We want to add a window cleaning robot to our household range, for people in flats with tall windows they can't reach safely from outside. You hang it on the pane, fill it with water, press go or use the phone, and it wets and wipes the glass by itself. Windows have frames, so it never has to find a bare glass edge. It has to stay on wet glass, indoors or out, in air up to 40 °C, and if the mains fails it must hold on for half an hour while someone fetches it. Cloths come off by hand for washing.

Keep it within 330 x 160 mm on the glass and 120 mm deep, so it fits narrow panes and can be held in one hand, and under 1.3 kg dry. At least 50 ml of water. It runs from our existing 24 V, 90 W adapter: 5.5 x 2.5 mm barrel plug with an M8 x 0.75 screwed collar. It also hangs on our standard 5 mm safety rope. It must survive a 1 m fall on that rope; reckon with 230 N along its underside and 200 N square to it. The rope must not catch on the window frame.

We'd sell 60,000 a year, and I need it at about 50 euros ex works without the adapter. A contract moulder with its own assembly line will build it. They won't take on a mould with more than two slides, and their line people drive screws and work small presses, with no shimming or hand fitting. Tell me early if any of this doesn't add up.

---

**Staying on the glass**

I start with weight. My dry budget is 1,050 g, but I estimate the parts at about 1,180 g, so I calculate with that. With a full tank it is 1.24 kg, or 12.2 N, hanging on wet cloth. Suction has to press the cloth on hard enough for friction to carry this.

One large suction plate with two belts is the obvious layout. At the full 330 x 160 mm and 2,800 Pa it would pull with 0.33 x 0.16 x 2,800 = 148 N, far more than I need. But it needs belts and pulleys besides the cloth, and its cloth only drags. I choose two round pads instead. One stands while its drive swings the body about it, the other spins and scrubs, and then they change roles. The same two motors wipe and walk, which serves the 50 euros.

The pads are 145 mm across on centres 150 mm apart, which leaves 5 mm between them and makes the robot 295 mm long. Pads of the full 160 mm would also fit, but wiping torque grows with the cube of the diameter, here by a third, and the drive below has no such reserve.

Each cloth is open inside a radius of 46 mm, and pressure falls off across it to 72.5 mm. The effective area is π/3 x (46² + 46 x 72.5 + 72.5²) = 11,200 mm², so 2,800 Pa gives 31 N a pad. If the standing pad carries everything with the body upright, it needs a friction of 12.2/31 = 0.39. With the body level or the other disc wiping it needs more, because it also resists turning. That has to be measured on wet glass.

Two small fans, one over each disc, would save the duct but double the motor and driver. One fan in the middle is cheaper. The price is that a pad over a gap robs the other of suction too. What gap the fan can bear must be worked out, and the controller must back off when the pressure sensor shows a loss. The impeller is 75 mm at 18,500 rpm, a tip speed of 73 m/s. A 50 mm one would need 27,750 rpm for the same pressure. Air passes through windows in the discs, ports in the base and a duct under the inner cover. At 4.5 l/s, each 18 x 11 mm port sees at most about 12 m/s, which costs about 90 Pa.

The drives fill the lower deck, so the fan stands above them: impeller hood from 53 mm off the glass, motor up to 98 mm, and the panel's crown at 108.4 mm. Damp air leaves over the drive motors and through slots in the two hand grips. The hood is shut toward the boards, and a baffle on each side keeps that air away from them.

**Turning the discs**

At a friction of 0.5 and a mean radius of 60 mm, wiping takes 0.5 x 31 x 0.06 = 0.9 N m. Holding the body level takes 11.6 N x 75 mm = 0.9 N m, and the disc's seal drags about 0.07 N m. The standing drive also feels the other disc's wiping torque, so the worst moment, with a full tank, is about 0.9 + 0.9 + 0.1 + 0.1 = 2.0 N m. The standing pad itself slips on the glass at 0.9 N m at most, so with the body near level the controller must spin the other disc the way that its drag helps to carry the weight.

A spur train would be more efficient but would let the body sag when the power goes, and would need a brake. I use a single-start brass worm on a 60-tooth acetal wheel, module 0.8. A 24 V brushed motor gives 0.03 N m running and 0.063 at its current limit. Times 60 and an efficiency of 0.55, that is 1.0 and 2.1 N m. The peak covers even the 2.0 N m, but the sideways drag of the spinning disc comes on top and uses up what is left, so the body must swing slowly.

The lead angle is 4.6°. At that efficiency running friction alone would not quite lock the gear, so I count on standstill friction and the motor's own drag. This must be tested. At the peak the worm pushes with 2.1/0.024 = 87 N, inside the 100 N of the motor's front bearing.

Each disc shaft runs in two 688 ball bearings, one in the base and one in the cover, with centres 22.5 mm apart. Side force at the glass puts 12.2 x 45.5/22.5 = 25 N on the lower one, and the worm's 87 N adds up to 87 x 9.5/22.5 = 37 N. Both are little for this bearing. Suction pulls the body toward the glass, so the upper bearing sits against a shoulder of the shaft.

The cloth sits on a polypropylene ring that snaps over the disc with six catches. Six pointed dogs find 48 splines, so the user can press it on at any angle.

**Water at the low end**

A pump and nozzle would spray in any position, but adds a motor and tubing. I use a piezo mesh atomiser fed by gravity. The tank's outlet lies at the end that hangs lowest, and the atomiser leans 20° toward the glass, so the mist's axis lands 90 mm beyond the pad. It works only while the tank lies above it; the controller must plan its spraying around that.

**Power and wires**

The fan takes 1.5 A, the disc motors 0.85 A each and the rest 0.15 A: 3.35 A, or 80 W of the adapter's 90. Under heavy load the controller holds both disc motors to 2.1 A together, which makes 3.75 A, the adapter's limit. Motor current also tells it when it meets the frame, so it needs no edge sensors.

On battery the fan slows to 15,300 rpm and 1,900 Pa, still 21 N a pad, and the robot draws 17.5 W, or 21 W with the leakiest pads. Half an hour of that from a pack aged to 80% asks 21 W x 0.5 h / 0.8 = 13.1 Wh. At 14.8 V, 0.6 Ah would be 8.9 Wh and last those pads 25 minutes even when new, so I take 1.0 Ah, or 14.8 Wh. The fan asks 3.2 A at most, so flat cells rated 5 C will do. The pack of 19 x 54 x 41 mm stands between the main board and the end of the shell, with just under 1 mm to spare at its upper corners. All looms plug into one main board, and no wire crosses a turning joint. The panel's looms lie in loops, so they can be plugged in with the shell lifted.

**What 60,000 a year and this line ask**

At this volume the plastic pieces are injection moulded, with drafted walls around 2 mm. The shell is ABS and uses both permitted slides, one for each grip's slots. The tank uses one. The hood's slots are open at the top and need none.

The base and inner cover are PC-ABS. A drive motor should run about 40 K above the air that the fan blows past it, so a little over 80 °C on a 40 °C day, and its seat bears 100 °C. At the current limit it loses up to 25 W instead of 5.6 W, so the controller must keep such spells short; how short has to be calculated. The two mouldings meet on the worm axes, so motors and worms are simply laid in. Since nobody may shim, four dowels line up the bearing seats, and crush ribs take up the scatter.

Impeller, shroud and fan mount are glass-filled nylon. They come with the fan motor as one unit from its maker, who welds impeller and shroud and balances them on their own motor, so they need no moulds here. Worms are turned, shafts turned and ground, and wheels moulded and hobbed. Each disc is moulded round a sintered steel hub. Motor plates and the battery strap are stamped; gaskets, cloth faces and sponge are die cut. The two drives are identical, turned half a turn, so their parts run at 120,000 a year.

The rope eye is part of the base: 5.5 mm in a lug 13 mm wide and 11 mm deep. It lies inside the pads' outline, though a rope round its end does not, and runs on as a keel between the pads.

**Assembly and service**

Motors and spindles go into the base, the gears are greased, and the cover is pressed onto its dowels and screwed down. Hood, fan unit, band, tank, battery and main board follow, then the shell with its panel, held by six screws from below. Seals, discs, cloths and the filler plug go on last. For repair, the cloths and discs come off first, because they cover four of those screws. Fan motor and impeller are replaced as one balanced unit.

**Against the brief**

- Size: met, 295 x 145 x 108.4 mm, and one hand can span the 76 mm between the grips.
- Mass: about 1.18 kg by estimate, under the limit though over my own budget; to be weighed on the first samples.
- Water: met if filled lying flat, 57 ml to the brim, but it sprays only while the tank lies above the atomiser. Filled on the pane, as you describe, it's missed: about 12 ml above the filler's lower edge stay empty, so the filler must move up.
- Adapter: met, 80 W at ratings, with the matching socket. At the drives' peak only the controller's limit keeps it to 90 W, with no reserve.
- Half an hour without mains: met by calculation. Sound pads and a new battery give 50 minutes; the leakiest pads and a battery aged to 80% leave 14.8 Wh x 0.8 / 21 W = 0.56 h, or 33 minutes. The 21 W are an estimate, to be measured, and the pack's maker has to confirm its size, also when its cells have swelled with age, as the main board's edge is only 1 mm away. The 33 minutes count on a full pack, and half an hour on one at least nine tenths full, so the controller must not start the discs before that; from empty, charging at 0.3 A takes over three hours.
- Grip on wet glass, above all with the body level, and holding with the drives off: to be tested. Too little friction would ask for more suction, a creeping gear for a smaller lead angle.
- Wetting and wiping by itself: to be tested. The drives wipe at their full rating and have almost no reserve with the body level; if friction or efficiency proves worse than assumed, they need stronger motors.
- Air at 40 °C: to be tested; the motor temperature is an estimate.
- Outdoors: not shown. Rain can enter through the grips' slots, and the main board's sockets are uncoated. A shield for them is to be designed, and the battery's heat in the sun calculated.
- Rope: missed. 5 mm fits, and the eye lies inside the pads' outline, but the rope round it can still catch and the lug is too weak. How the knot lies beside a frame is to be tested. Round the lug's end, 71.5 mm from the middle, the rope reaches 76.5 mm against the pads' 72.5, so the eye must move at least 5 mm inward, which leaves 1 mm to spare, and the rim above it must be recessed to let the rope through. The fall is to be drop tested. I estimate 25 to 40 MPa in the lug against a short-term strength of 52. For a lasting pull I would trust only about 200 N along the base and 115 N square to it. At 40 MPa the margin is only 1.3, too little above a street: the lug must be thickened at its sides, and the floor round it toward the glass, as a motor lies 0.6 mm above it, until a fall stays under 26 MPa, half the strength. This lengthens the moulding cycle. What has to be worked out is the recess and the lug together, since the recess cuts into base, band and shell just where the lug needs its hold.
- Cloths off by hand, button and phone: served by the snap rings, the top button and the board's radio. The pull that frees the six catches is still to be calculated, and the phone needs an app.
- Two slides, no shimming: both met. But the tank's lid is welded by ultrasound, and seals, gasket and foams are glued; the moulder has to be asked about both. Balancing the fan on the line would take a bench of its own, and correcting each rotor is hand fitting, so the fan unit comes ready balanced from the motor's maker, which may cost more; its mount comes with it, as the impeller covers the motor's screws.
- 50 euros: not costed; parts and moulds must be priced before release. One fan, one atomiser, two shared motors and identical drives serve it.

The model that follows still has the old rope eye. Please don't release it until that is changed: someone may be standing below the window.

design.py (build123d, millimetres) builds the pieces and their assembly, and ends with product, the parts list, where each made piece names the folder of its shop programs. Its other words: bodies: what moves as one, the first standing still; joins: how the copies of a body hold; joints: a tree, each at 0 in the pose drawn; stops: copies that meet at the end of a range; couples: gears, screws, belts and cables; cables: drawn only; order: each copy with the way it comes from, and how far; show: about six seconds of the product at work; stands: false if it is held, hung or bolted down; mounted: what a wall, door or bench holds; tube: a soft hose that may be pinched shut; yearly: how many are made in a year; spec: the ratings, loads, sizes and flows of such a product; drives: what moves each axis; tools: tool points with their payload. Part 1 of 3:

FILE: design.py
"""Twin-disc window cleaning robot with a sprayer.

Body frame: X along the body toward the button, Y across, Z out of the glass.
"""

import functools
import math

from build123d import *


# ---- Main sizes
DISC_X = 75  # each disc axis from the middle
PAD_R = 72.5
WALL = 2
INNER_WALL = 1.8
RIB = 1.3
DRAFT = 1
RIB_DRAFT = 0.6
SHUT_OFF = 3  # lean of the faces that the mould's halves shut along
WALL_FILLET, RIB_FILLET = WALL / 2, WALL / 4  # inside corners
GATE_FLAT = 0.4  # keeps a gate's vestige off the neighbour
PLAY = 0.2  # between mouldings
SIDES = (1, -1)  # the two drives are point-symmetric

# ---- Shell: outlines are (centre of each round end, its radius, half width at the waist)
SKIRT = (DISC_X, 66.6, 60.5)
LEDGE = (DISC_X, 64.1, 61.1)
EDGE = (73.5, 61.2, 58.4)
PANEL = (77.5, 52.5, 34.3)
SEAM_Z = 26
EDGE_Z = 73.3
LEDGE_Z = 49.8
LEDGE_SLOPE = 0.8  # width gained a millimetre down
SHOULDER_BULGE = (0.42, 0.55)
RIM = 1  # flat left round the panel
PANEL_SEAT = 3
PANEL_GATE_X = GATE_FLAT - PANEL[0] - PANEL[1]
TOP_Z, HUMP_R, CROWN_FALL, CROWN_AXIS_Z, CROWN_SWEEP = 108.4, 110, 14, -350, 25
GRIP_Y, GRIP_R, GRIP_END_X, GRIP_CORNER = 38.2, 125, 65, 11
GRIP_FLOOR_Z, GRIP_FILLET, GRIP_DRAFT = 74.5, 8.5, 1.5
GRIP_COVE_L = 96
VENTS, VENT_PITCH, VENT_W, VENT_SLANT, VENT_FIRST_X, VENT_FOOT_Z, VENT_HEAD = 15, 7.1, 1.5, 56, -52.8, 86, 2.8
GRILLE_Z, GRILLE_SUNK = 84, 0.4  # the slotted part of each grip wall lies a step back
BAND_Z, BAND_LEAN, BAND_WALL, BAND_FLANGE, BAND_LIP = 19.5, 4, 2.2, 3.9, 2.5

# ---- On the panel
LENS_X, LENS_PITCH, LENS_D, LENS_FOOT, LENS_BORE, LENS_BAR_Z = 90, 8, 5.2, (6.6, 7.7), 3.1, 85.3
LENS_YS = [LENS_PITCH * k for k in (1.5, 0.5, -0.5, -1.5)]
BUTTON_X, BUTTON_D, BUTTON_PROUD, BUTTON_FLANGE_D, BUTTON_STOP_Z, BUTTON_TRAVEL = 69, 16, 0.6, 19, 88.5, 0.9
SIGN_D, SIGN_W, SIGN_SUNK = 9, 1.1, 0.3  # the open ring and bar sunk in the button
SOCKET_X, SOCKET_SEAT_D, SOCKET_SEAT_H, SOCKET_BACK = 45.6, 16, 1, 2.3
SOCKET_D, SOCKET_PITCH, SOCKET_PROUD, SOCKET_NUT, SOCKET_NUT_H = 8, 0.75, 4.2, 10, 1.8  # M8 x 0.75 for the plug's collar
STRIP_X, STRIP_Y, STRIP_L, STRIP_W = -82.5, -23.5, 72, 21
PLUG_X, PLUG_L, PLUG_W, PLUG_PROUD, PLUG_SUNK = -63.6, 33, 18.6, 0.6, 1
TAB_X, TAB_L, TAB_W, TAB_TOP = -44.8, 10, 9, 2.6
DIMPLE_AT, DIMPLE_L, DIMPLE_W, DIMPLE_SUNK = (-84, -21), 5, 2, 0.5  # in the level window
FILLER_D, FILLER_NECK, BREATHER_X, BREATHER_D = 11, 6.5, -51, 0.6

# ---- Screws in plastic: ST2.9 thread-forming
SCREW_D, SCREW_L, PILOT_D, CLEAR_D, BOSS_D, HEAD_ROOM = 2.9, 9.5, 2.3, 3.2, 6, 6.2
SHELL_SCREWS = [(s * x, s * y) for s in SIDES for x, y in ((101, 48.5), (101, -48.5), (-12, 50))]
SHELL_BOSS_Z = 57
SHELL_BOSS_PLAY, SHELL_CLEAR_D = 0.8, 3.6  # ISO 273 coarse; the band locates the shell, and the posts take up the two mouldings' scatter
PANEL_SCREWS = [(s * x, s * y) for s in SIDES for x, y in ((88, 45.5), (88, -45.5), (0, 28))]
PANEL_BOSS_L = 10.5
COVER_SCREWS = [(s * x, s * y) for s in SIDES for x, y in ((103, 17.5), (71, -33), (30, 47.5), (28, -18))]

# ---- Base and cover
BASE_Z = 19
FLOOR_Z = BASE_Z + WALL
BASE_RIM_Z = SEAM_Z - WALL
SPLIT_Z = 36  # base meets cover on the worms' axes
DECK_Z = SPLIT_Z + WALL
CEILING_Z = 43
ROOF_Z = CEILING_Z + WALL
COVER_L, COVER_W, COVER_CORNER = 213, 88, 30
DUCT_L, DUCT_W, DUCT_CORNER = 87.4, 21, 8
PORT_X, PORT_L, PORT_W = 37, 11, 18
GASKET_T, GASKET_SQUEEZE, GASKET_W, GASKET_LAP = 2, 0.6, 3.2, 0.7
WELL_R = 26
CHAMBER_FRONT, CHAMBER_END, CHAMBER_W = -23.9, 11, 23  # worm chamber, from the disc axis
CRADLE_X, SADDLE_W, FORK_L = 16, 8, 5
DOWELS = [(s * x, s * y) for s in SIDES for x, y in ((101.5, -14), (52.5, -20))]  # a pair astride each spindle keeps its two bearings in line
DOWEL_D, DOWEL_L, DOWEL_PRESS, DOWEL_RIBS, DOWEL_RIB_D = 3, 7, 0.06, 3, 0.8  # they enter their crush ribs before the upper bearings do
ROPE_Y, ROPE_HOLE, ROPE_LUG_W, ROPE_LUG_T = -65, 5.5, 13, 11  # still to be changed: the lug lies inside the pads' outline, but the rope round it does not, and the lug is too weak for a fall
KEEL_T, KEEL_KNEE_Y, KEEL_END_Y, KEEL_END_H, ROPE_RIB_Z = 2.4, -32, 30, 2, 32
DRAINS, DRAIN_D = [(-131, s * 15) for s in SIDES], 4
PIPE_AT, PIPE_D, PIPE_BORE, PIPE_TOP_Z = (84, -35), 3.6, 1.5, 34

MODULE, WHEEL_TEETH, PRESSURE_ANGLE = 0.8, 60, 20
BACKLASH, CENTRE_PLAY = 0.06, 0.1  # the backlash comes off the brass worm
WORM_PITCH_D, WORM_L, WORM_CHAMFER = 10, 18, 0.3
HELIX = math.degrees(math.asin(MODULE / WORM_PITCH_D))  # the worm's lead angle and the wheel's helix, both right-handed
WORM_LEAD = math.pi * MODULE / math.cos(math.radians(HELIX))
WHEEL_PITCH_D = WORM_LEAD * WHEEL_TEETH / math.pi
WORM_Y = (WHEEL_PITCH_D + WORM_PITCH_D) / 2 + CENTRE_PLAY
WORM_D = WORM_PITCH_D + 2 * MODULE
WORM_ROOT_D = WORM_PITCH_D - 2.5 * MODULE
WORM_END_D = WORM_ROOT_D - 0.2  # both ends are chamfered to under the root, so that the thread leaves no feather
WORM_END_L = (WORM_D - WORM_END_D) / 2
WHEEL_FACE, WHEEL_HUB_D, WHEEL_Z, WHEEL_HUB_L = 8, 15, 31, 11
MOTOR_D, MOTOR_L, MOTOR_FACE, MOTOR_SHAFT_D, MOTOR_SHAFT_L = 28.8, 47, -27.5, 3, 40
MOTOR_BOSS_D, MOTOR_SCREW_SPAN, MOTOR_TAG_SPAN, MOTOR_TAG_L = 10, 16, 18, 5
MOTOR_JOURNAL_D, MOTOR_REAR_BOSS_L = 4, 2.5
WORM_SEAT = -MOTOR_FACE - WORM_L / 2  # the shaft's shoulder, from the motor's face
WORM_BORE = MOTOR_SHAFT_D + 0.02
KNURL_D, KNURL_L = 3.08, 5  # over the crests of a straight knurl, whose teeth are not drawn
PLATE_T, PLATE_SPAN, PLATE_W, PLATE_H, PLATE_CORNER, MOTOR_SCREW_HOLE = 1.5, 34, 26, 15, 0.8, 2.8
BUSH_D, BUSH_L, BUSH_FLANGE_D, BUSH_FLANGE_T = 6, 4, 9, 1.5
BEARING_BORE, BEARING_D, BEARING_W = 8, 16, 5  # 688-2RS: the lower one's seals part the suction from the gear well
LOWER_BEARING_Z = 20.5
JOURNAL_D, END_FLOAT = BEARING_BORE + 0.008, 0.1  # journals ground to m5
SEAT_PLAY, SEAT_PRESS, SEAT_RIBS, SEAT_RIB_D = 0.1, 0.2, 8, 1.2  # the outer rings crush ribs, which take up the moulding's scatter
SHAFT_Z, SHAFT_COLLAR_D, WHEEL_FLATS, DISC_FLATS, DISC_FLATS_L = 7, 10, 8.4, 5.5, 11.6
SHAFT_TAP_L, SHAFT_CENTRE_D, SHAFT_CHAMFER = 8, 3.6, 0.5
HUB_D, HUB_FLOOR, HUB_PLAY, HUB_SCREW_HOLE = 11.4, 2, 0.1, 3.4
HUB_Z, HUB_TOP_Z = SHAFT_Z - HUB_FLOOR, SHAFT_Z + DISC_FLATS_L - 0.3
LOBES, LOBE_D, LOBE_W, LOBE_Z, LOBE_H = 8, 16, 2.4, 9, 5

# ---- Pad
CLOTH_T, CLOTH_HOLE_R, HEM_T, BACKING_T = 1.5, 46, 1.5, 2
HEM = [(PAD_R, CLOTH_T), (72.2, 4.6), (70.6, 7.4), (66, 10.9), (57, 14.1)]  # r, z
DISC_R, DISC_TOP_Z, DISC_BOSS_D, DISC_VANES, VANE_Z = 54, 16.4, 19, 6, 7.5
RING_Z = CLOTH_T + BACKING_T
RING_TOP_Z = RING_Z + WALL
RING_R, RING_HOLE_R, RING_WALL_Z, CATCHES, CATCH_W, CATCH_T, CATCH_GAP, CATCH_R = 70, 48, 12.5, 6, 10, 1.3, 12, 53.2
SPLINES, SPLINE_R, SPLINE_W, SPLINE_Z, DOG_W, DOG_H = 48, 50.2, 1.4, RING_TOP_Z + 0.4, 4.6, 7.8
POINT_ANGLE, POINT_LAND = 30, 0.3  # of splines and dogs, from the axis
SEAL_R, SEAL_HEEL, SEAL_T, LIP_R, LIP_T, LIP_PRESS = 46, 1.8, 1.4, 52.4, 0.9, 0.3

# ---- Fan: 75 mm at 18,500 rpm gives 2,800 Pa
CHIMNEY_BORE, CHIMNEY_D, CHIMNEY_Z = 19.4, 23.2, 57.5
HOOD_Z, HOOD_R, HOOD_SLOT_W = 53, 41.5, 12
HOOD_SLOTS = range(75, 300, 30)  # none faces the boards
BAFFLE_X, BAFFLE_Y, BAFFLE_Z = 27, 55, 71.5
FAN_SCREW_R, FAN_SCREW_L = 43, 25
FAN_SCREWS = [(FAN_SCREW_R * math.cos(math.radians(a)), FAN_SCREW_R * math.sin(math.radians(a))) for a in (0, 120, 180, 300)]
IMPELLER_R, EYE_D, BLADES, BLADE_H, IMPELLER_WALL, IMPELLER_Z, BLADE_SUNK = 37.5, 24.6, 9, 6, 1.5, 66, 0.8
BLADE_T, BLADE_SHEAR = 1.3, 0.25
IMPELLER_HUB_D, IMPELLER_HUB_L = 9, 7
MOUNT_Z, MOUNT_T, SLEEVE_H = 67.5, 2.6, 10
FAN_MOTOR_Z = MOUNT_Z + MOUNT_T
FAN_MOTOR_D, FAN_MOTOR_L, FAN_SHAFT_D, FAN_SHAFT_FLAT, FAN_MOTOR_SPAN, FAN_THREAD_L = 36, 28, 4, 1.5, 25, 6.5

# ---- Tank, 57 ml to the brim, and sprayer
TANK_TOP_Z, TANK_SHELF_Z, TANK_FOOT_Z, TANK_WALL, LID_T = 69, 58, 24, 1.8, 2
TANK_L, TANK_W = 77, 27
SUMP_X, SUMP_L, SUMP_W = -128.5, 19.5, 40
TANK_SCREWS = [(-56, -4.5), (-95, -4.5)]
KERB_W, KERB_H = 1.1, 2
DIRECTOR_W, DIRECTOR_H, DIRECTOR_SLOPE = 0.4, 0.3, 30
NOSE_FLARE = 3.5  # the shell's mould shuts off along the sides of the nose's notch
NOZZLE_TILT = 20  # toward the glass, which the mist's axis meets 90 beyond the pad
NOZZLE_Z, OUTLET_X, OUTLET_SEAT_L, OUTLET_SEAT_D, OUTLET_D, OUTLET_BORE = 39, -130.5, 4.5, 19, 22.6, 10
PIEZO_D, PIEZO_T, HOLDER_L, HOLDER_LIP, HOLDER_GRIP, HOLDER_SQUEEZE = 16, 0.8, 3.6, 1.2, 0.2, 0.4
GUARD_T, GUARD_NOSE_D, GUARD_NOSE_X, GUARD_FOOT, GUARD_BORE, GUARD_SCREW_Y, GUARD_SCREW_L, GUARD_EAR_D = 2.2, 16, -143, 9.4, 10.4, 14.5, 6.5, 6.4

# ---- Electrics
BOARD_T, BOARD_CORNER = 1.6, 3
BOARD_X, BOARD_L, BOARD_W, BOARD_Z = 79.5, 57, 82, 56
BOARD_SCREWS = [(57, 35), (57, -35), (96, 27), (96, -27)]
TOP_BOARD_X, TOP_BOARD_L, TOP_BOARD_W, TOP_BOARD_Z = 81.5, 37, 40, 77.4
TOP_BOARD_SCREWS = [(79, 15), (79, -15)]
TOP_PADS_X, TOP_PADS, TOP_PAD_PITCH = 96.5, 6, 3
SWITCH_H, ACTUATOR_D, SWITCH_PRELOAD = 7.7, 3, 0.3  # the switch's soft actuator holds the button against its stop
BATTERY_X, BATTERY = 118.5, (19, 54, 41)  # its upper corners just clear the shell
FOAM_T, FOAM_SQUEEZE, STRAP_T, STRAP_SCREW_Y = 2, 0.6, 1.5, 32
FOAM, STRAP = (12, 40, 2), (8, 71, 3)  # length, width, corner
BATTERY_Z = FLOOR_Z + FOAM_T - FOAM_SQUEEZE
STRAP_Z = BATTERY_Z + BATTERY[2] + FOAM_T - FOAM_SQUEEZE
XH_PITCH, XH_TOP, VH_PITCH, VH_TOP = 2.5, 9.8, 3.96, 16.5  # JST XH and VH, mated
# Keyed sockets on the main board: x, y, turn, ways, pitch
HEADERS = {"motor A": (55.5, 23, 90, 2, XH_PITCH), "fan": (56.5, 8.5, 90, 4, VH_PITCH), "supply": (56.5, -8, 90, 2, VH_PITCH), "motor B": (55.5, -23, 90, 2, XH_PITCH),
           "atomiser": (68, -36.5, 0, 2, XH_PITCH), "battery": (102.5, 15.5, 90, 3, VH_PITCH), "panel": (73, 36.5, 0, TOP_PADS, XH_PITCH)}
# Forks that pinch the long looms: x, y, height of the wires, their diameter
BASE_FORKS = [(20, 50.5, 45, 1.2)]
COVER_FORKS = [(34, HEADERS["motor B"][1], 45, 1.2), (-70, -41, 50, 1), (33, -41, 50, 1)]
SENSOR_W, SENSOR_H, SENSOR_BARB_D, SENSOR_BARB_L = 7, 4, 3.2, 6
TUBE_D, TUBE_BORE, TUBE_Z, TUBE_L = 5, 3, 28, 23

BELOW = (Align.CENTER, Align.CENTER, Align.MAX)
ABOVE = (Align.CENTER, Align.CENTER, Align.MIN)


def tan(degrees):
    return math.tan(math.radians(degrees))


# ---------------------------------------------------------------- features that many mouldings share

def turned(*profile):
    """A solid about Z from its half section (r, z)."""
    with BuildPart() as part:
        with BuildSketch(Plane.XZ):
            Polygon(*profile, align=None)
        revolve(axis=Axis.Z)
    return part.part


def pin(at, root, tip, d, draft=RIB_DRAFT, lead=0):
    """A drafted boss or core pin, d across at its tip; lead flares its root into a lead-in."""
    way, r = math.copysign(1, tip - root), d / 2 + abs(tip - root) * tan(draft)
    foot = [(r + lead, root), (r, root + way * lead)] if lead else [(r, root)]
    return Pos(*at) * turned((0, root), *foot, (d / 2, tip), (0, tip))


def pilot(at, mouth, floor):
    return pin(at, mouth, floor, PILOT_D - 0.1, lead=0.4)


def bore(at, z0, z1, d):
    return Pos(*at) * turned((0, z0), (d / 2, z0), (d / 2, z1), (0, z1))


def prism(outline, root, tip, draft=DRAFT):
    """An outline drawn from root to tip, narrowing by its draft."""
    with BuildPart() as part:
        with BuildSketch(Plane.XY.offset(root)):
            add(outline)
        extrude(amount=tip - root, dir=(0, 0, 1), taper=draft) if tip > root else extrude(amount=root - tip, dir=(0, 0, -1), taper=draft)
    return part.part


def oblong(at, length, width, corner=0, turn=0):
    with BuildSketch() as sketch:
        with Locations(Pos(*at) * Rot(0, 0, turn)):
            if corner >= width / 2:
                SlotOverall(length, width)
            elif corner:
                RectangleRounded(length, width, corner)
            else:
                Rectangle(length, width)
    return sketch.sketch


def rib(a, b, root, tip, thick=RIB):
    """A drafted rib from a to b, thick at its tip."""
    middle, turn = ((a[0] + b[0]) / 2, (a[1] + b[1]) / 2), math.degrees(math.atan2(b[1] - a[1], b[0] - a[0]))
    return prism(oblong(middle, math.dist(a, b), thick + 2 * abs(tip - root) * tan(RIB_DRAFT), turn=turn), root, tip, RIB_DRAFT)


def level_edges(part, z):
    return part.edges().filter_by(lambda edge: all(abs(edge.position_at(t).Z - z) < 1e-4 for t in (0, 0.3, 1)))


def blunt(part, z, r=WALL_FILLET):
    """The solid with its edges at height z rounded."""
    return part.solid().fillet(r, level_edges(part, z))


def rooted(part, z, r=WALL_FILLET):
    """A wall, rib or boss with a fillet all round its root, where it stands on the level z."""
    bounds = part.bounding_box()
    up = bounds.center().Z > z
    with BuildPart() as blended:
        add(prism(oblong((bounds.center().X, bounds.center().Y), bounds.size.X + 6 * r, bounds.size.Y + 6 * r), z, z - 1 if up else z + 1, 0))
        rim = level_edges(blended.part, z)
        add(part)
        fillet([edge for edge in level_edges(blended.part, z) if all(edge.distance_to(side) > r for side in rim)], r)
        split(bisect_by=Plane.XY.offset(z), keep=Keep.TOP if up else Keep.BOTTOM)
    return blended.part


def post(at, root, tip, d, r=RIB_FILLET, draft=RIB_DRAFT):
    return rooted(pin(at, root, tip, d, draft), root, r)


def web(a, b, root, tip, thick=RIB):
    return rooted(rib(a, b, root, tip, thick), root, RIB_FILLET)


def pointed(r0, r1, width, root, tip):
    """A radial rib whose tip is a steep roof, which slides off another such roof."""
    rise = math.copysign((width - POINT_LAND) / 2 / tan(POINT_ANGLE), tip - root)
    half = [(width / 2 + abs(tip - rise - root) * tan(RIB_DRAFT), root), (width / 2, tip - rise), (POINT_LAND / 2, tip)]
    with BuildPart() as part:
        with BuildSketch(Plane.YZ.offset(r0)):
            Polygon(*half, *[(-y, z) for y, z in half[::-1]], align=None)
        extrude(amount=r1 - r0, dir=(1, 0, 0))
    return part.part


def wire_fork(x, y, z, d, root):
    """A post whose slot pinches two wires, one above the other."""
    with BuildPart() as fork:
        add(web((x, y - 2.5), (x, y + 2.5), root, z + 2.6, 1.6))
        add(prism(oblong((x, y), 4, d - 0.1), z + 2.6, z - d - 0.4, RIB_DRAFT), mode=Mode.SUBTRACT)
    return fork.part


def along_x(x0, x1, y, z, d):
    return Pos(0, y, z) * Rot(0, 90, 0) * bore((0, 0), x0, x1, d)


def polar(r, degrees, about=(0, 0)):
    return about[0] + r * math.cos(math.radians(degrees)), about[1] + r * math.sin(math.radians(degrees))


def half_turns(part):
    return [part, Rot(0, 0, 180) * part]


# ---------------------------------------------------------------- the skin

def waist_radius(shape):
    centre, r, waist = shape
    return (centre ** 2 + waist ** 2 - r ** 2) / (2 * (r - waist))


def waisted(shape, grow=0):
    """Two round ends joined by two hollow arcs."""
    centre, r, waist = shape[0], shape[1] + grow, shape[2] + grow
    hollow = waist_radius((centre, r, waist))
    x, y = centre * hollow / (hollow + r), (waist + hollow) * r / (hollow + r)
    with BuildSketch() as sketch:
        with BuildLine():
            for s in SIDES:
                ThreePointArc((s * x, -s * y), (s * (centre + r), 0), (s * x, s * y))
                ThreePointArc((s * x, s * y), (0, s * waist), (-s * x, s * y))
        make_face()
    return sketch.sketch


def stations(shape, grow=0):
    """Points all round a waisted outline, at the same stations for every outline."""
    centre, r, waist = shape[0], shape[1] + grow, shape[2] + grow
    hollow = waist_radius((centre, r, waist))
    flank = lambda x: waist + hollow - math.sqrt(hollow ** 2 - x ** 2) if x < centre * hollow / (hollow + r) else math.sqrt(r ** 2 - (x - centre) ** 2)
    quarter = [polar(r, a, (centre, 0)) for a in range(0, 90, 15)] + [(centre * k / 6, flank(centre * k / 6)) for k in range(6, 0, -1)]
    half = [*quarter, (0, waist), *[(-x, y) for x, y in quarter[:0:-1]]]
    return half + [(-x, -y) for x, y in half]


def hoop(points, run=3):
    """A smooth closed curve through the points, in short lengths."""
    n = len(points)
    whole = Edge.make_spline([Vector(p) for p in points], periodic=True, parameters=list(range(n + 1))).geom_adaptor()
    way = lambda k: Vector(whole.DN(k % n, 1))
    return Wire([Edge.make_spline([Vector(points[(k + i) % n]) for i in range(run + 1)], [way(k), way(k + run)], parameters=list(range(run + 1)), scale=False) for k in range(0, n, run)])


def crown_z(x, y=0):
    """Height of the panel's top face: a round hump that runs out straight to both ends, crowned across."""
    hump = min(abs(x), HUMP_R * math.sin(math.radians(CROWN_FALL)))
    ridge = TOP_Z - HUMP_R + math.sqrt(HUMP_R ** 2 - hump ** 2) - (abs(x) - hump) * tan(CROWN_FALL)
    return CROWN_AXIS_Z + math.sqrt((ridge - CROWN_AXIS_Z) ** 2 - y ** 2)


def on_crown(x):
    """The plane that touches the panel at x on the centre line."""
    fall = (crown_z(x - 1) - crown_z(x + 1)) / 2
    return Plane((x, 0, crown_z(x)), x_dir=(1, 0, -fall), z_dir=(fall, 0, 1))


@functools.cache
def under_crown(lift=0):
    """All that lies under the panel's top face, raised by lift."""
    hump, end, axis = HUMP_R * math.sin(math.radians(CROWN_FALL)), 2 * DISC_X + 30, Axis((0, 0, CROWN_AXIS_Z), (1, 0, 0))
    at = lambda x: (x, crown_z(x) + lift - CROWN_AXIS_Z)
    with BuildPart() as slab:
        with BuildSketch(Plane(axis.position, x_dir=(1, 0, 0), z_dir=(0, -1, tan(CROWN_SWEEP)))):
            with BuildLine():
                ThreePointArc(at(-hump), at(0), at(hump))
                Polyline(at(hump), at(end), (end, -60 - CROWN_AXIS_Z), (-end, -60 - CROWN_AXIS_Z), at(-end), at(-hump))
            make_face()
        revolve(axis=axis, revolution_arc=2 * CROWN_SWEEP)
    return slab.part


def crowned(outline, top, bottom):
    """A skin of that outline between two heights over the panel's top face."""
    with BuildPart() as part:
        add(prism(outline, SHELL_BOSS_Z, TOP_Z + 10, 0))
        add(under_crown(top), mode=Mode.INTERSECT)
        add(under_crown(bottom), mode=Mode.SUBTRACT)
    return part.part


@functools.cache
def shell_body(inset=0):
    """Skirt, ledge, leaning wall and shoulder, inset from the outside."""
    drop = 0.4 * inset
    level = lambda shape, grow, z: hoop([(x, y, z - drop) for x, y in stations(shape, grow - inset)])
    tiers = [level(LEDGE, 5 * LEDGE_SLOPE + 1, BASE_Z), level(LEDGE, 5 * LEDGE_SLOPE, LEDGE_Z - 5), level(LEDGE, 0, LEDGE_Z), level(EDGE, 0, EDGE_Z)]

    def shoulder(t):
        across, up = [2 * t * (1 - t) * b + t * t for b in SHOULDER_BULGE]
        return [(x0 + (x1 - x0) * across, y0 + (y1 - y0) * across, EDGE_Z - drop + (crown_z(x1, y1) - EDGE_Z) * up)
                for (x0, y0), (x1, y1) in zip(stations(EDGE, -inset), stations(PANEL, RIM - inset))]

    arch = [tiers[-1], *[hoop(shoulder(t)) for t in (0.4, 0.8, 1.15)]]
    lid = hoop([(x, y, TOP_Z + 12) for x, y, _ in shoulder(1.15)])
    faces = [Face(tiers[0]), *Shell.make_loft(tiers, ruled=True).faces(), *Shell.make_loft(arch).faces(), *Shell.make_loft([arch[-1], lid], ruled=True).faces(), Face(lid)]
    with BuildPart() as body:
        add(Solid(Shell(faces)).fix())
        add(prism(waisted(SKIRT, -inset + inset * tan(DRAFT)), SEAM_Z - inset, TOP_Z + 5), mode=Mode.INTERSECT)
        add(under_crown(-2 * inset), mode=Mode.INTERSECT)
        if inset:  # the corner under the panel's seat
            under_seat = lambda p: abs(crown_z(p.X, p.Y) - 2 * inset - p.Z) < 0.1
            fillet([edge for edge in body.edges().filter_by(GeomType.BSPLINE) if all(under_seat(edge @ t) for t in (0, 0.5, 1))], WALL_FILLET)
    return body.part


@functools.cache
def grip_scoop(grow=0):
    """The grip recess on the +Y side: a level floor that curves up into a hollow wall."""
    with BuildPart() as scoop:
        with BuildSketch(Plane.XY.offset(GRIP_FLOOR_Z - grow)) as plan:
            with Locations((0, GRIP_Y + GRIP_R)):
                Circle(GRIP_R + grow)
            Rectangle(2 * (GRIP_END_X + grow), 2 * (PAD_R + GRIP_CORNER + grow), mode=Mode.INTERSECT)
            fillet(plan.vertices().group_by(Axis.Y)[0], GRIP_CORNER + grow)
            fillet(plan.vertices().group_by(Axis.Y)[-1], GRIP_CORNER + grow)
        extrude(amount=TOP_Z + 5 - GRIP_FLOOR_Z, taper=-GRIP_DRAFT)
        fillet(scoop.faces().sort_by(Axis.Z)[0].edges(), GRIP_FILLET + grow)
    return scoop.part


@functools.cache
def grille_step():
    with BuildPart() as step:
        add(grip_scoop(GRILLE_SUNK))
        split(bisect_by=Plane.XY.offset(GRILLE_Z), keep=Keep.TOP)
    return step.part


def grip_wall_y(x):
    return GRIP_Y + GRIP_R - math.sqrt(GRIP_R ** 2 - x ** 2)


@functools.cache
def vent_blades():
    """The slots of the +Y recess, slanted."""
    with BuildPart() as blades:
        with BuildSketch(Plane.XZ.offset(-PANEL[2])):
            for k in range(VENTS):
                x0 = VENT_FIRST_X + k * VENT_PITCH  # where the slot's line crosses VENT_FOOT_Z
                line = [(x0 + h / 10 / tan(VENT_SLANT), VENT_FOOT_Z + h / 10) for h in range(250)]
                run = [(x, z) for x, z in line if VENT_FOOT_Z + x * x / 800 <= z <= crown_z(x, grip_wall_y(x)) - VENT_HEAD - VENT_W / 2]
                with Locations(((run[0][0] + run[-1][0]) / 2, (run[0][1] + run[-1][1]) / 2)):
                    SlotCenterToCenter(math.dist(run[0], run[-1]), VENT_W, rotation=VENT_SLANT)
        extrude(amount=-(EDGE[2] - PANEL[2]))
        add(grip_scoop(WALL + 0.4), mode=Mode.INTERSECT)
    return blades.part


def arch_outline(d, foot):
    """The sprayer's nose seen along its axis: round on top, flaring down to foot."""
    x, y = polar(d / 2, NOSE_FLARE)
    flare = (y + foot) * tan(NOSE_FLARE)
    with BuildSketch() as sketch:
        with BuildLine():
            ThreePointArc((x, y), (0, d / 2), (-x, y))
            Polyline((-x, y), (-x - flare, -foot), (x + flare, -foot), (x, y))
        make_face()
    return sketch.sketch


NOZZLE = Location(Plane((OUTLET_X, 0, NOZZLE_Z), x_dir=(0, -1, 0), z_dir=(-1, 0, -tan(NOZZLE_TILT))))
MIST_WAY = tuple(NOZZLE.z_axis.direction)
HOLDER_Z = (HOLDER_L - HOLDER_SQUEEZE) / 2 - OUTLET_SEAT_L
GUARD_SCREW_AT = tuple((NOZZLE * Pos(0, GUARD_T / 2 * tan(NOZZLE_TILT), GUARD_T)).position)  # under the heads
NOSE_L = OUTLET_X - GUARD_NOSE_X + GUARD_NOSE_D / 2  # before its face is cut upright


def panel_boss_z(at):
    return round(crown_z(*at) - PANEL_BOSS_L, 1)


def nose_notch():
    return NOZZLE * prism(arch_outline(GUARD_NOSE_D + 2 * PLAY, NOZZLE_Z - SEAM_Z + 1), GUARD_T, NOSE_L, 0)


@functools.cache
def shell_outside():
    with BuildPart() as outside:
        add(shell_body())
        add([grip_scoop(), mirror_y(grip_scoop())], mode=Mode.SUBTRACT)
        add([grille_step(), mirror_y(grille_step())], mode=Mode.SUBTRACT)
        add(crowned(waisted(PANEL, PLAY), 3, -WALL), mode=Mode.SUBTRACT)  # rebate for the panel
        add([pin(at, TOP_Z, panel_boss_z(at), BOSS_D + 2 * PLAY) for at in PANEL_SCREWS], mode=Mode.SUBTRACT)  # wells
        add([bore(at, panel_boss_z(at) - WALL - 0.5, panel_boss_z(at), CLEAR_D) for at in PANEL_SCREWS], mode=Mode.SUBTRACT)
        add([vent_blades(), mirror_y(vent_blades())], mode=Mode.SUBTRACT)
    return outside.part


def grip_cove():
    """The fillet under the +Y grip's level floor, where it meets the waist's wall."""
    hollow, lean = waist_radius(EDGE), (LEDGE[2] - EDGE[2]) / (EDGE_Z - LEDGE_Z)
    y, z, sweep_angle = EDGE[2] - WALL + 0.02, GRIP_FLOOR_Z - WALL + 0.02, math.degrees(GRIP_COVE_L / hollow)
    on_floor, on_wall = (y - WALL_FILLET, z), (y + WALL_FILLET * lean, z - WALL_FILLET)
    axis = Axis((0, EDGE[2] + hollow, 0), (0, 0, 1))
    with BuildPart() as cove:
        with BuildSketch(Plane.YZ):
            with BuildLine():
                RadiusArc(on_floor, on_wall, 1.2 * WALL_FILLET)
                Polyline(on_wall, (y + WALL / 4, z + WALL / 4), on_floor)
            make_face()
        revolve(axis=axis, revolution_arc=sweep_angle)
    return cove.part.rotate(axis, -sweep_angle / 2)


@functools.cache
def shell_room():
    """All that the shell encloses, up through the opening under the panel."""
    with BuildPart() as room:
        add(shell_body(WALL))
        add([grip_scoop(WALL), mirror_y(grip_scoop(WALL))], mode=Mode.SUBTRACT)
        add([grip_cove(), mirror_y(grip_cove())], mode=Mode.SUBTRACT)
        add(crowned(waisted(PANEL, -PANEL_SEAT), -1, -3 * WALL))
        add([pin(at, TOP_Z, panel_boss_z(at) - WALL, BOSS_D + 2 * INNER_WALL + 2 * PLAY) for at in PANEL_SCREWS], mode=Mode.SUBTRACT)
        for x, y in SHELL_SCREWS:
            way = math.degrees(math.atan2(y, x - max(-DISC_X, min(DISC_X, x))))
            add(pin((x, y), EDGE_Z + 12 if abs(x) > DISC_X else GRIP_FLOOR_Z, SHELL_BOSS_Z, BOSS_D), mode=Mode.SUBTRACT)
            add(rib((x, y), polar(11, way, (x, y)), EDGE_Z + 12 if abs(x) > DISC_X else GRIP_FLOOR_Z, SHELL_BOSS_Z + 3), mode=Mode.SUBTRACT)
        add([pilot(at, SHELL_BOSS_Z, GRIP_FLOOR_Z - WALL) for at in SHELL_SCREWS])
    return room.part


def mirror_y(part):
    return part.mirror(Plane.XZ)


def make_shell():
    with BuildPart() as shell:
        add(shell_outside())
        add(shell_room(), mode=Mode.SUBTRACT)
        add(nose_notch(), mode=Mode.SUBTRACT)
    return shell.part


def make_panel():
    seat = on_crown(SOCKET_X)
    with BuildPart() as panel:
        # Bosses, the button's sleeve and the bar for the lenses hang from the skin
        add([pin(at, crown_z(*at), panel_boss_z(at), BOSS_D) for at in PANEL_SCREWS])
        add([pin(at, crown_z(*at), TOP_BOARD_Z + BOARD_T, BOSS_D) for at in TOP_BOARD_SCREWS])
        add(pin((BUTTON_X, 0), crown_z(BUTTON_X - BUTTON_D), BUTTON_STOP_Z, BUTTON_D + 3.4))
        add(prism(oblong((LENS_X, 0), 4 * LENS_PITCH + 0.4, LENS_PITCH, LENS_PITCH, 90), crown_z(LENS_X) + 1, LENS_BAR_Z))
        add(under_crown(-WALL / 2), mode=Mode.INTERSECT)
        add(crowned(waisted(PANEL), 0, -WALL))
        split(bisect_by=Plane.YZ.offset(PANEL_GATE_X), keep=Keep.TOP)  # flat for the gate
        # The socket's seat, square to the skin
        add(seat * turned((0, -SOCKET_BACK), (SOCKET_SEAT_D / 2 - 1.2, -SOCKET_BACK), (SOCKET_SEAT_D / 2 + 0.5, -WALL / 2), (SOCKET_SEAT_D / 2 - 0.5, SOCKET_SEAT_H), (0, SOCKET_SEAT_H)))
        middle = seat.from_local_coords((0, 0, (SOCKET_SEAT_H - SOCKET_BACK) / 2))
        add(prism(oblong((middle.X, 0), SOCKET_D + 1.3, SOCKET_D + PLAY, SOCKET_D), middle.Z - 5, middle.Z + 5, RIB_DRAFT), mode=Mode.SUBTRACT)
        add(pin((BUTTON_X, 0), BUTTON_STOP_Z, crown_z(BUTTON_X - BUTTON_D), BUTTON_D + 2 * PLAY, lead=0.3), mode=Mode.SUBTRACT)
        add(prism(oblong((BUTTON_X - BUTTON_D / 2 - 1, 0), 4, 2.4), BUTTON_STOP_Z, BUTTON_STOP_Z + 2.5, 0), mode=Mode.SUBTRACT)  # slot for the button's key
        add([pin((LENS_X, y), LENS_BAR_Z, crown_z(LENS_X) + 1, LENS_D + PLAY, lead=0.3) for y in LENS_YS], mode=Mode.SUBTRACT)
        add(prism(oblong((STRIP_X, STRIP_Y), STRIP_L + 3 * PLAY, STRIP_W + 3 * PLAY, STRIP_W), TANK_TOP_Z, TOP_Z, 0), mode=Mode.SUBTRACT)
        add([pilot(at, panel_boss_z(at), crown_z(*at) - WALL) for at in PANEL_SCREWS], mode=Mode.SUBTRACT)
        add([pilot(at, TOP_BOARD_Z + BOARD_T, crown_z(*at) - WALL) for at in TOP_BOARD_SCREWS], mode=Mode.SUBTRACT)
    return panel.part


def make_band():
    with BuildPart() as band:
        add(prism(waisted(SKIRT), SEAM_Z, BAND_Z, BAND_LEAN))
        fillet(band.faces().sort_by(Axis.Z)[0].edges(), 0.8)
        add(prism(waisted(SKIRT, -BAND_WALL), SEAM_Z, SEAM_Z + BAND_LIP))  # lip inside the skirt
        add(prism(waisted(SKIRT, -BAND_WALL), BAND_Z, BASE_RIM_Z), mode=Mode.SUBTRACT)
        add(prism(waisted(SKIRT, -BAND_FLANGE + 0.1), SEAM_Z + BAND_LIP, BASE_RIM_Z), mode=Mode.SUBTRACT)
        add(prism(oblong((-DISC_X - SKIRT[1], 0), 12, GUARD_NOSE_D + 2), SEAM_Z, SEAM_Z + BAND_LIP, 0), mode=Mode.SUBTRACT)  # gap for the sprayer
    return band.part


def make_lens():
    foot = TOP_BOARD_Z + BOARD_T
    with BuildPart() as lens:
        add(prism(oblong((0, 0), *LENS_FOOT, 0.8), foot, LENS_BAR_Z, RIB_DRAFT))  # its neighbours keep it from turning
        add(pin((0, 0), LENS_BAR_Z, crown_z(LENS_X) + 1, LENS_D))
        split(bisect_by=Plane((0, 0, crown_z(LENS_X) + 0.1), z_dir=on_crown(LENS_X).z_dir), keep=Keep.BOTTOM)
        add(pin((0, 0), foot, crown_z(LENS_X) - 1.6, LENS_BORE - 0.1), mode=Mode.SUBTRACT)  # over the LED
    return lens.part


def make_button():
    face = lambda lift: Plane((0, 0, crown_z(BUTTON_X) + lift), z_dir=on_crown(BUTTON_X).z_dir)
    flange_z, top, seat = BUTTON_STOP_Z - 1.5, crown_z(BUTTON_X - BUTTON_D), TOP_BOARD_Z + BOARD_T + SWITCH_H - SWITCH_PRELOAD
    with BuildPart() as hollow:
        add(pin((0, 0), flange_z, top, BUTTON_D - 3.2))
        split(bisect_by=face(BUTTON_PROUD - 1.6), keep=Keep.BOTTOM)
    with BuildPart() as button:
        add(pin((0, 0), BUTTON_STOP_Z, top, BUTTON_D))
        split(bisect_by=face(BUTTON_PROUD), keep=Keep.BOTTOM)
        fillet(button.faces().sort_by(Axis.Z)[-1].edges(), 0.5)
        with BuildSketch(Plane.XY.offset(BUTTON_STOP_Z), mode=Mode.PRIVATE) as sign:
            Circle(SIGN_D / 2)
            Circle(SIGN_D / 2 - SIGN_W, mode=Mode.SUBTRACT)
            with Locations((SIGN_D / 3, 0)):
                Rectangle(SIGN_D / 2, 3 * SIGN_W, mode=Mode.SUBTRACT)
                SlotOverall(SIGN_D / 2, SIGN_W)
        add(split(prism(sign.sketch_local, BUTTON_STOP_Z, top, 0), face(BUTTON_PROUD - SIGN_SUNK), mode=Mode.PRIVATE), mode=Mode.SUBTRACT)
        # Flange, key and stem
        add(bore((0, 0), flange_z, BUTTON_STOP_Z, BUTTON_FLANGE_D))
        add(prism(oblong((-BUTTON_D / 2, 0), 2.6, 2), BUTTON_STOP_Z, BUTTON_STOP_Z + 2, 0))
        add(hollow.part, mode=Mode.SUBTRACT)
        add(pin((0, 0), crown_z(BUTTON_X) - 0.3, seat - 1.5, 5))
        add(pin((0, 0), seat - 1.5, seat, ACTUATOR_D - 0.2, lead=0.3), mode=Mode.SUBTRACT)  # cup on the switch's actuator
        add(pin((0, 0), seat, crown_z(BUTTON_X) - 1.2, 1.8), mode=Mode.SUBTRACT)
    return button.part


def plug_outline(grow=0):
    return oblong((PLUG_X, STRIP_Y), PLUG_L + 2 * grow, PLUG_W + 2 * grow, PLUG_W)


def filler_z():
    return round(crown_z(PLUG_X, STRIP_Y), 1)


def make_filler_plug():
    at, neck, r = (PLUG_X, STRIP_Y), filler_z() - FILLER_NECK, FILLER_D / 2
    with BuildPart() as plug:
        add(Pos(*at) * turned((r - 1.8, neck - 2.6), (r - 0.6, neck - 2.6), (r + 0.5, neck - 1), (r + 0.5, neck - 0.6), (r + 0.2, neck), (r + 0.2, TOP_Z), (r - 1.8, TOP_Z)))  # stopper with its bead
        add(under_crown(0), mode=Mode.INTERSECT)
        add(crowned(plug_outline(), PLUG_PROUD, -PLUG_SUNK))
        with BuildSketch(mode=Mode.PRIVATE) as tab:
            add(oblong((TAB_X, STRIP_Y), TAB_L, TAB_W))
            fillet(tab.vertices().group_by(Axis.X)[-1], TAB_W / 2 - 0.3)
        add(crowned(tab.sketch, TAB_TOP, PLUG_PROUD - 0.2))
    return plug.part


def make_cloth_face():
    with BuildPart() as face:
        with BuildSketch():
            Circle(PAD_R)
            Circle(CLOTH_HOLE_R, mode=Mode.SUBTRACT)
        extrude(amount=CLOTH_T)
    return face.part


HEM_INSIDE = [(PAD_R - HEM_T, CLOTH_T), (70.75, 4.2), (69.5, 6.4), (65.3, 9.6), (57, 12.6)]


def make_cloth_backing():
    """Soft closed-cell EPDM sponge, laminated to the face: it beds the pad on the glass, takes the ring's torque by friction and shuts the windows under its catches."""
    with BuildPart() as backing:
        with BuildSketch(Plane.XY.offset(CLOTH_T)):
            Circle(RING_R)
            Circle(RING_HOLE_R, mode=Mode.SUBTRACT)
        extrude(amount=BACKING_T)
    return backing.part


def make_cloth_hem():
    with BuildPart() as hem:
        with BuildSketch(Plane.XZ):
            with BuildLine():
                Spline(*HEM)
                Spline(*HEM_INSIDE)
                Line(HEM[0], HEM_INSIDE[0])
                Line(HEM[-1], HEM_INSIDE[-1])
            make_face()
        revolve(axis=Axis.Z)
    return hem.part


# ---------------------------------------------------------------- tank and sprayer

def tank_outline(grow=0, sump_only=False):
    with BuildSketch() as sketch:
        add(oblong((SUMP_X + SUMP_L / 2, 0), SUMP_L + 2 * grow, SUMP_W + 2 * grow, 4 + grow))
        if not sump_only:
            add(oblong((STRIP_X, STRIP_Y), TANK_L + 2 * grow, TANK_W + 2 * grow, TANK_W))
    return sketch.sketch


def tank_body(inset=0):
    """Sump and shelf as one solid, inset from the outside."""
    with BuildPart() as body:
        add(prism(tank_outline(-inset, True), TANK_TOP_Z, TANK_FOOT_Z + inset, RIB_DRAFT))
        end_wall = Plane(NOZZLE).offset(-OUTLET_SEAT_L - inset)
        split(bisect_by=end_wall, keep=Keep.BOTTOM)  # it leans, square to the sprayer
        if inset:
            fillet([edge for plane in (Plane.XY.offset(TANK_FOOT_Z + inset), end_wall) for edge in body.faces().filter_by(plane).sort_by_distance(plane.origin)[0].edges()], inset / 2)
        shelf = prism(oblong((STRIP_X, STRIP_Y), TANK_L - 2 * inset, TANK_W - 2 * inset, TANK_W), TANK_TOP_Z, TANK_SHELF_Z + inset, RIB_DRAFT)
        add(blunt(shelf, TANK_SHELF_Z + inset, 1.5 * TANK_WALL - inset))
    return body.part


def lengthwise(y, z, root, tip, d):
    """A drafted boss or core pin along X."""
    return Pos(0, y, z) * Rot(0, 90, 0) * pin((0, 0), root, tip, d, DRAFT)


def make_tank():
    """The outlet's face and floor lean with the sprayer; its walls and screw holes run along X, the way of the mould's slide."""
    inside, outside = OUTLET_X + OUTLET_D / 2, OUTLET_X - OUTLET_D / 4
    floor, middle_z, (head_x, _, screw_z) = Plane(NOZZLE).offset(-OUTLET_SEAT_L), on_nozzle(0, 0, HOLDER_Z)[2], GUARD_SCREW_AT
    with BuildPart() as outlet:
        add(lengthwise(0, middle_z - PLAY, inside, outside, OUTLET_D))
        add([lengthwise(s * GUARD_SCREW_Y, screw_z, inside, outside, 4.8) for s in SIDES])
        add(Pos(0, 0, screw_z) * Rot(0, 90, 0) * rib((0, -GUARD_SCREW_Y), (0, GUARD_SCREW_Y), inside, outside, 3))
        split(bisect_by=Plane(NOZZLE), keep=Keep.BOTTOM)
    with BuildPart() as seat:
        add(lengthwise(0, middle_z, outside, inside, OUTLET_SEAT_D - 0.2))
        split(bisect_by=floor, keep=Keep.TOP)
        fillet(seat.faces().filter_by(floor).edges(), RIB_FILLET)
        add(NOZZLE * blunt(pin((0, 0), 0, -OUTLET_SEAT_L, OUTLET_SEAT_D), -OUTLET_SEAT_L, RIB_FILLET))
    with BuildPart() as tank:
        add(tank_body())
        add([prism(oblong((x, y - 2), 12, 8, 4, 90), TANK_TOP_Z - WALL, TANK_TOP_Z, 0) for x, y in TANK_SCREWS])
        add(outlet.part)
        add(tank_body(TANK_WALL), mode=Mode.SUBTRACT)
        add(seat.part, mode=Mode.SUBTRACT)
        add(lengthwise(0, floor.origin.Z, outside, inside, OUTLET_BORE), mode=Mode.SUBTRACT)
        add(NOZZLE * prism(oblong((0, OUTLET_D / 2), 3.4, 6), 0, -WALL, 0), mode=Mode.SUBTRACT)  # notch for the atomiser's leads
        add([lengthwise(s * GUARD_SCREW_Y, screw_z, outside, head_x + GUARD_SCREW_L + 0.6, 1.6) for s in SIDES], mode=Mode.SUBTRACT)
        add([bore(at, TANK_TOP_Z - WALL, TANK_TOP_Z, CLEAR_D) for at in TANK_SCREWS], mode=Mode.SUBTRACT)
    return tank.part


def ridge(inset=0):
    return prism(oblong((STRIP_X, STRIP_Y), STRIP_L + 0.5 - 2 * inset, STRIP_W + 0.5 - 2 * inset, STRIP_W), TANK_TOP_Z, TOP_Z, RIB_DRAFT)


def energy_director():
    """A ridge all round under the lid, drawn as moulded: it melts into the tank's rim."""
    outside, inside = (-TANK_WALL + DIRECTOR_W) / 2, (-TANK_WALL - DIRECTOR_W) / 2
    with BuildPart() as director:
        add(prism(tank_outline(outside), TANK_TOP_Z, TANK_TOP_Z - DIRECTOR_H, DIRECTOR_SLOPE))
        add(prism(tank_outline(inside + DIRECTOR_H * tan(DIRECTOR_SLOPE)), TANK_TOP_Z - DIRECTOR_H, TANK_TOP_Z, DIRECTOR_SLOPE), mode=Mode.SUBTRACT)
    return director.part


def make_tank_lid():
    """Its tall ridge is the level window in the panel."""
    at, top, kerb_z, tongue_z = (PLUG_X, STRIP_Y), TOP_Z, TANK_TOP_Z + LID_T + KERB_H, TANK_TOP_Z - 1.5
    with BuildPart() as tray:
        add(prism(tank_outline(-KERB_W), kerb_z, kerb_z - KERB_H))
        add(prism(oblong((SUMP_X + SUMP_L / 2, SUMP_W / 2), SUMP_L / 2, 4 * KERB_W), kerb_z, kerb_z - KERB_H))
    with BuildPart() as room:
        add(ridge(TANK_WALL))
        add(under_crown(-2.4), mode=Mode.INTERSECT)
        fillet(room.faces().sort_by(Axis.Z)[-1].edges(), TANK_WALL / 2)
        add(pin(at, top, filler_z() - FILLER_NECK, FILLER_D + 3), mode=Mode.SUBTRACT)  # filler neck
    with BuildPart() as lid:
        add(rooted(ridge(), TANK_TOP_Z + LID_T))
        add(under_crown(0), mode=Mode.INTERSECT)
        add(crowned(plug_outline(0.1), 3, -PLUG_SUNK), mode=Mode.SUBTRACT)
        # Flange; its kerb leads spilt water away from the motor, to the base's drains
        add(prism(tank_outline(), TANK_TOP_Z, kerb_z, RIB_DRAFT) - tray.part)
        add(prism(tank_outline(-TANK_WALL - 0.1), TANK_TOP_Z, tongue_z) - prism(tank_outline(-TANK_WALL - 1.3), tongue_z, TANK_TOP_Z))  # tongue that locates it for welding
        add(energy_director())
        add(crowned(oblong(DIMPLE_AT, DIMPLE_L, DIMPLE_W, DIMPLE_W, 90), 1, -DIMPLE_SUNK), mode=Mode.SUBTRACT)
        add(room.part, mode=Mode.SUBTRACT)
        add(pin(at, top, filler_z() - FILLER_NECK - 0.5, FILLER_D - 0.1), mode=Mode.SUBTRACT)
        # Breather under the plug's cap, at the end that is highest on the window: too fine to drip
        add(pin((BREATHER_X, STRIP_Y), filler_z() + 4, filler_z() - 1, BREATHER_D), mode=Mode.SUBTRACT)
        add(crowned(oblong((BREATHER_X + 1.6, STRIP_Y), 4.6, 1.2), 0, -PLUG_SUNK - 0.3), mode=Mode.SUBTRACT)
    return lid.part

def make_guard():
    """Built along the mist's axis; its nose ends upright and stands on the band."""
    inner, body = OUTLET_SEAT_L - HOLDER_L + HOLDER_SQUEEZE, NOZZLE.inverse()
    seat = Plane(body * Plane.YZ.offset(GUARD_SCREW_AT[0]).location)
    with BuildPart() as guard:
        add(prism(arch_outline(GUARD_NOSE_D, GUARD_FOOT), GUARD_T, NOSE_L, RIB_DRAFT))
        split(bisect_by=Plane(body * Plane.YZ.offset(GUARD_NOSE_X).location), keep=Keep.TOP)
        chamfer(guard.faces().filter_by(GeomType.PLANE).sort_by(Axis.Z)[-1].edges().sort_by(Axis.Y)[1:], 0.8)
        split(bisect_by=Plane(body * Plane.XY.offset(SEAM_Z + 0.1).location), keep=Keep.TOP)
        # Flange behind the skirt, and the spigot, which bears on the holder outside the piezo's rim
        with BuildSketch():
            Circle(OUTLET_D / 2 - 0.3)
            Polygon(*[(x, s * y) for s in SIDES for x, y in ((s * GUARD_SCREW_Y, 3), (s * 7, 8), (-s * 7, 8), (-s * GUARD_SCREW_Y, 3))], align=None)
            add(arch_outline(GUARD_NOSE_D, GUARD_FOOT))
        extrude(amount=GUARD_T)
        add(turned((PIEZO_D / 2, 0), (PIEZO_D / 2 + 0.1, -inner), (OUTLET_SEAT_D / 2 - 0.4, -inner), (OUTLET_SEAT_D / 2 - PLAY, 0.3 - inner), (OUTLET_SEAT_D / 2 - PLAY, 0)))
        add(pin((0, 0), NOSE_L, 0, GUARD_BORE, 3), mode=Mode.SUBTRACT)
        add(prism(oblong((0, OUTLET_SEAT_D / 2 - 0.2), 3.4, 6), -inner, 0, 0), mode=Mode.SUBTRACT)
        for s in SIDES:  # each ear has a slanted seat, square to its screw, and a slot
            add(bore((s * GUARD_SCREW_Y, 0), 0, 2 * GUARD_T, GUARD_EAR_D))
            add(split(bore((s * GUARD_SCREW_Y, 0), 0, 3 * GUARD_T, GUARD_EAR_D + PLAY), seat, Keep.BOTTOM, mode=Mode.PRIVATE), mode=Mode.SUBTRACT)
            add(prism(oblong((s * GUARD_SCREW_Y, 0), 2.6 + GUARD_T * tan(NOZZLE_TILT), 2.5, 2.5, 90), 0, 2 * GUARD_T, 0), mode=Mode.SUBTRACT)
    return guard.part


def make_holder():
    """Silicone of 40 Shore A, drawn unsqueezed: the atomiser's rim floats between two lips, and the guard presses with about 25 N."""
    with BuildPart() as holder:
        Cylinder(OUTLET_SEAT_D / 2 + HOLDER_GRIP, HOLDER_L)
        chamfer(holder.edges().sort_by(Axis.Z)[0], HOLDER_GRIP + RIB_FILLET)
        Cylinder(PIEZO_D / 2, PIEZO_T - 0.1, mode=Mode.SUBTRACT)
        Hole(PIEZO_D / 2 - HOLDER_LIP)
    return holder.part


def make_atomiser():
    with BuildPart() as disc:
        Cylinder(PIEZO_D / 2, PIEZO_T, align=BELOW)
        Cylinder(4, PIEZO_T - 0.2, align=BELOW, mode=Mode.SUBTRACT)  # the mesh lies inside the piezo ring
    return disc.part


def make_power_socket():
    """For a 5.5 x 2.5 barrel plug with a screwed collar; the seat's top face is z = 0."""
    back = -SOCKET_SEAT_H - SOCKET_BACK
    with BuildPart() as socket:
        add(turned((0, back - 8), (4.5, back - 8), (4.5, back - 2), (5.5, back - 2), (5.5, back), (SOCKET_D / 2, back), (SOCKET_D / 2, SOCKET_PROUD - 0.4), (SOCKET_D / 2 - 0.4, SOCKET_PROUD), (0, SOCKET_PROUD)))
        add(bore((0, 0), SOCKET_PROUD - 9.5, SOCKET_PROUD, 5.7), mode=Mode.SUBTRACT)
        add(bore((0, 0), SOCKET_PROUD - 9.5, SOCKET_PROUD - 1, 2.5))
        with Locations((0, VH_PITCH / 2, back - 8), (0, -VH_PITCH / 2, back - 8)):
            Box(2.2, 0.4, 3, align=BELOW)
    return socket.part


def make_socket_nut():
    with BuildPart() as nut:
        with BuildSketch():
            RegularPolygon(SOCKET_NUT / 2, 6, major_radius=False)
            Circle(SOCKET_D / 2, mode=Mode.SUBTRACT)
        extrude(amount=SOCKET_NUT_H)
    return nut.part


# ---------------------------------------------------------------- base and cover

def gearbox(root, tip, grow=0, front=CHAMBER_FRONT, draft=RIB_DRAFT):
    """Wheel well and worm chamber of drive A, as a solid that narrows from root to tip."""
    with BuildPart() as part:
        add(pin((DISC_X, 0), root, tip, 2 * (WELL_R + grow - abs(tip - root) * tan(draft)), draft))
        add(prism(oblong((DISC_X + (front + CHAMBER_END) / 2, WORM_Y), CHAMBER_END - front + 2 * grow, CHAMBER_W + 2 * grow), root, tip, draft))
    return part.part


def duct_outline(grow=0):
    return oblong((0, 0), DUCT_L + 2 * grow, DUCT_W + 2 * grow, DUCT_CORNER + grow)


def bearing_seat(mouth, floor):
    """A drafted seat with a lead-in, crush ribs, and a shoulder that touches the outer ring only."""
    way, r = math.copysign(1, floor - mouth), (BEARING_D + SEAT_PLAY) / 2
    crush = turned((0, mouth + 0.6 * way), (SEAT_RIB_D / 4, mouth + 0.6 * way), (SEAT_RIB_D / 2, mouth + 1.4 * way), (SEAT_RIB_D / 2, floor), (0, floor))
    with BuildPart() as seat:
        add(pin((0, 0), mouth, floor, 2 * r, lead=0.4))
        add(turned((0, floor), (r - 1.3, floor), (r - 1.7, floor + 0.8 * way), (0, floor + 0.8 * way)))
        with PolarLocations((BEARING_D - SEAT_PRESS + SEAT_RIB_D) / 2, SEAT_RIBS):
            add(crush, mode=Mode.SUBTRACT)
    return Pos(DISC_X, 0) * seat.part


LOWER_SEAT = (LOWER_BEARING_Z + BEARING_W, LOWER_BEARING_Z - END_FLOAT)
UPPER_SEAT = (CEILING_Z, CEILING_Z + BEARING_W)  # carries the suction
PLATE_X = DISC_X + MOTOR_FACE
PLATE_FOOT_Z = SPLIT_Z - PLATE_H / 2
BUSH_X = DISC_X + CHAMBER_END - 0.1


@functools.cache
def drive_housing():
    """The base's walls round drive A."""
    with BuildPart() as housing:
        add(rooted(gearbox(FLOOR_Z, SPLIT_Z, INNER_WALL + 0.2), FLOOR_Z))
        for s in SIDES:  # forks for the motor plate's ears, which pass on the worm's thrust
            y = WORM_Y + s * (PLATE_SPAN / 2 - 0.6)
            add(web((PLATE_X - FORK_L, y), (PLATE_X + PLATE_T + FORK_L, y), FLOOR_Z, SPLIT_Z, 2.8))
        add(blunt(gearbox(SPLIT_Z, FLOOR_Z), FLOOR_Z), mode=Mode.SUBTRACT)
        add(prism(oblong((PLATE_X + 2.5, WORM_Y), 5, CHAMBER_W - 0.4), SPLIT_Z, PLATE_FOOT_Z + 1), mode=Mode.SUBTRACT)  # for the motor's boss and screws
        add(prism(oblong((PLATE_X + PLATE_T / 2, WORM_Y), PLATE_T + 0.3, PLATE_SPAN + 0.5), SPLIT_Z, PLATE_FOOT_Z, RIB_DRAFT), mode=Mode.SUBTRACT)
        add(web((CRADLE_X, DUCT_W / 2 + 1), (CRADLE_X, WORM_Y + MOTOR_D / 2 + 1.4), FLOOR_Z, SPLIT_Z - 4, 1.5))
        add(along_x(CRADLE_X - 2, CRADLE_X + 2, WORM_Y, SPLIT_Z, MOTOR_D), mode=Mode.SUBTRACT)
        add(along_x(BUSH_X - 1, BUSH_X + BUSH_L, WORM_Y, SPLIT_Z, BUSH_D), mode=Mode.SUBTRACT)
        add(post((DISC_X, 0), FLOOR_Z, LOWER_BEARING_Z + BEARING_W, BEARING_D + 4, WALL_FILLET))
        add([web(polar(BEARING_D / 2 + 1, a, (DISC_X, 0)), polar(WELL_R + 0.5, a, (DISC_X, 0)), FLOOR_Z, FLOOR_Z + 3.5) for a in range(-180, 90, 60)])
    return housing.part


def dowel_hole():
    floor = SPLIT_Z - DOWEL_L - 1
    with BuildPart() as hole:
        add(pin((0, 0), SPLIT_Z, floor, DOWEL_D + 0.3, lead=0.4))
        with PolarLocations((DOWEL_D - DOWEL_PRESS + DOWEL_RIB_D) / 2, DOWEL_RIBS):
            add(turned((0, SPLIT_Z - 0.5), (DOWEL_RIB_D / 4, SPLIT_Z - 0.5), (DOWEL_RIB_D / 2, SPLIT_Z - 1.5), (DOWEL_RIB_D / 2, floor), (0, floor)), mode=Mode.SUBTRACT)
        add(pin((0, 0), floor, FLOOR_Z, DOWEL_D - 0.4))
    return hole.part
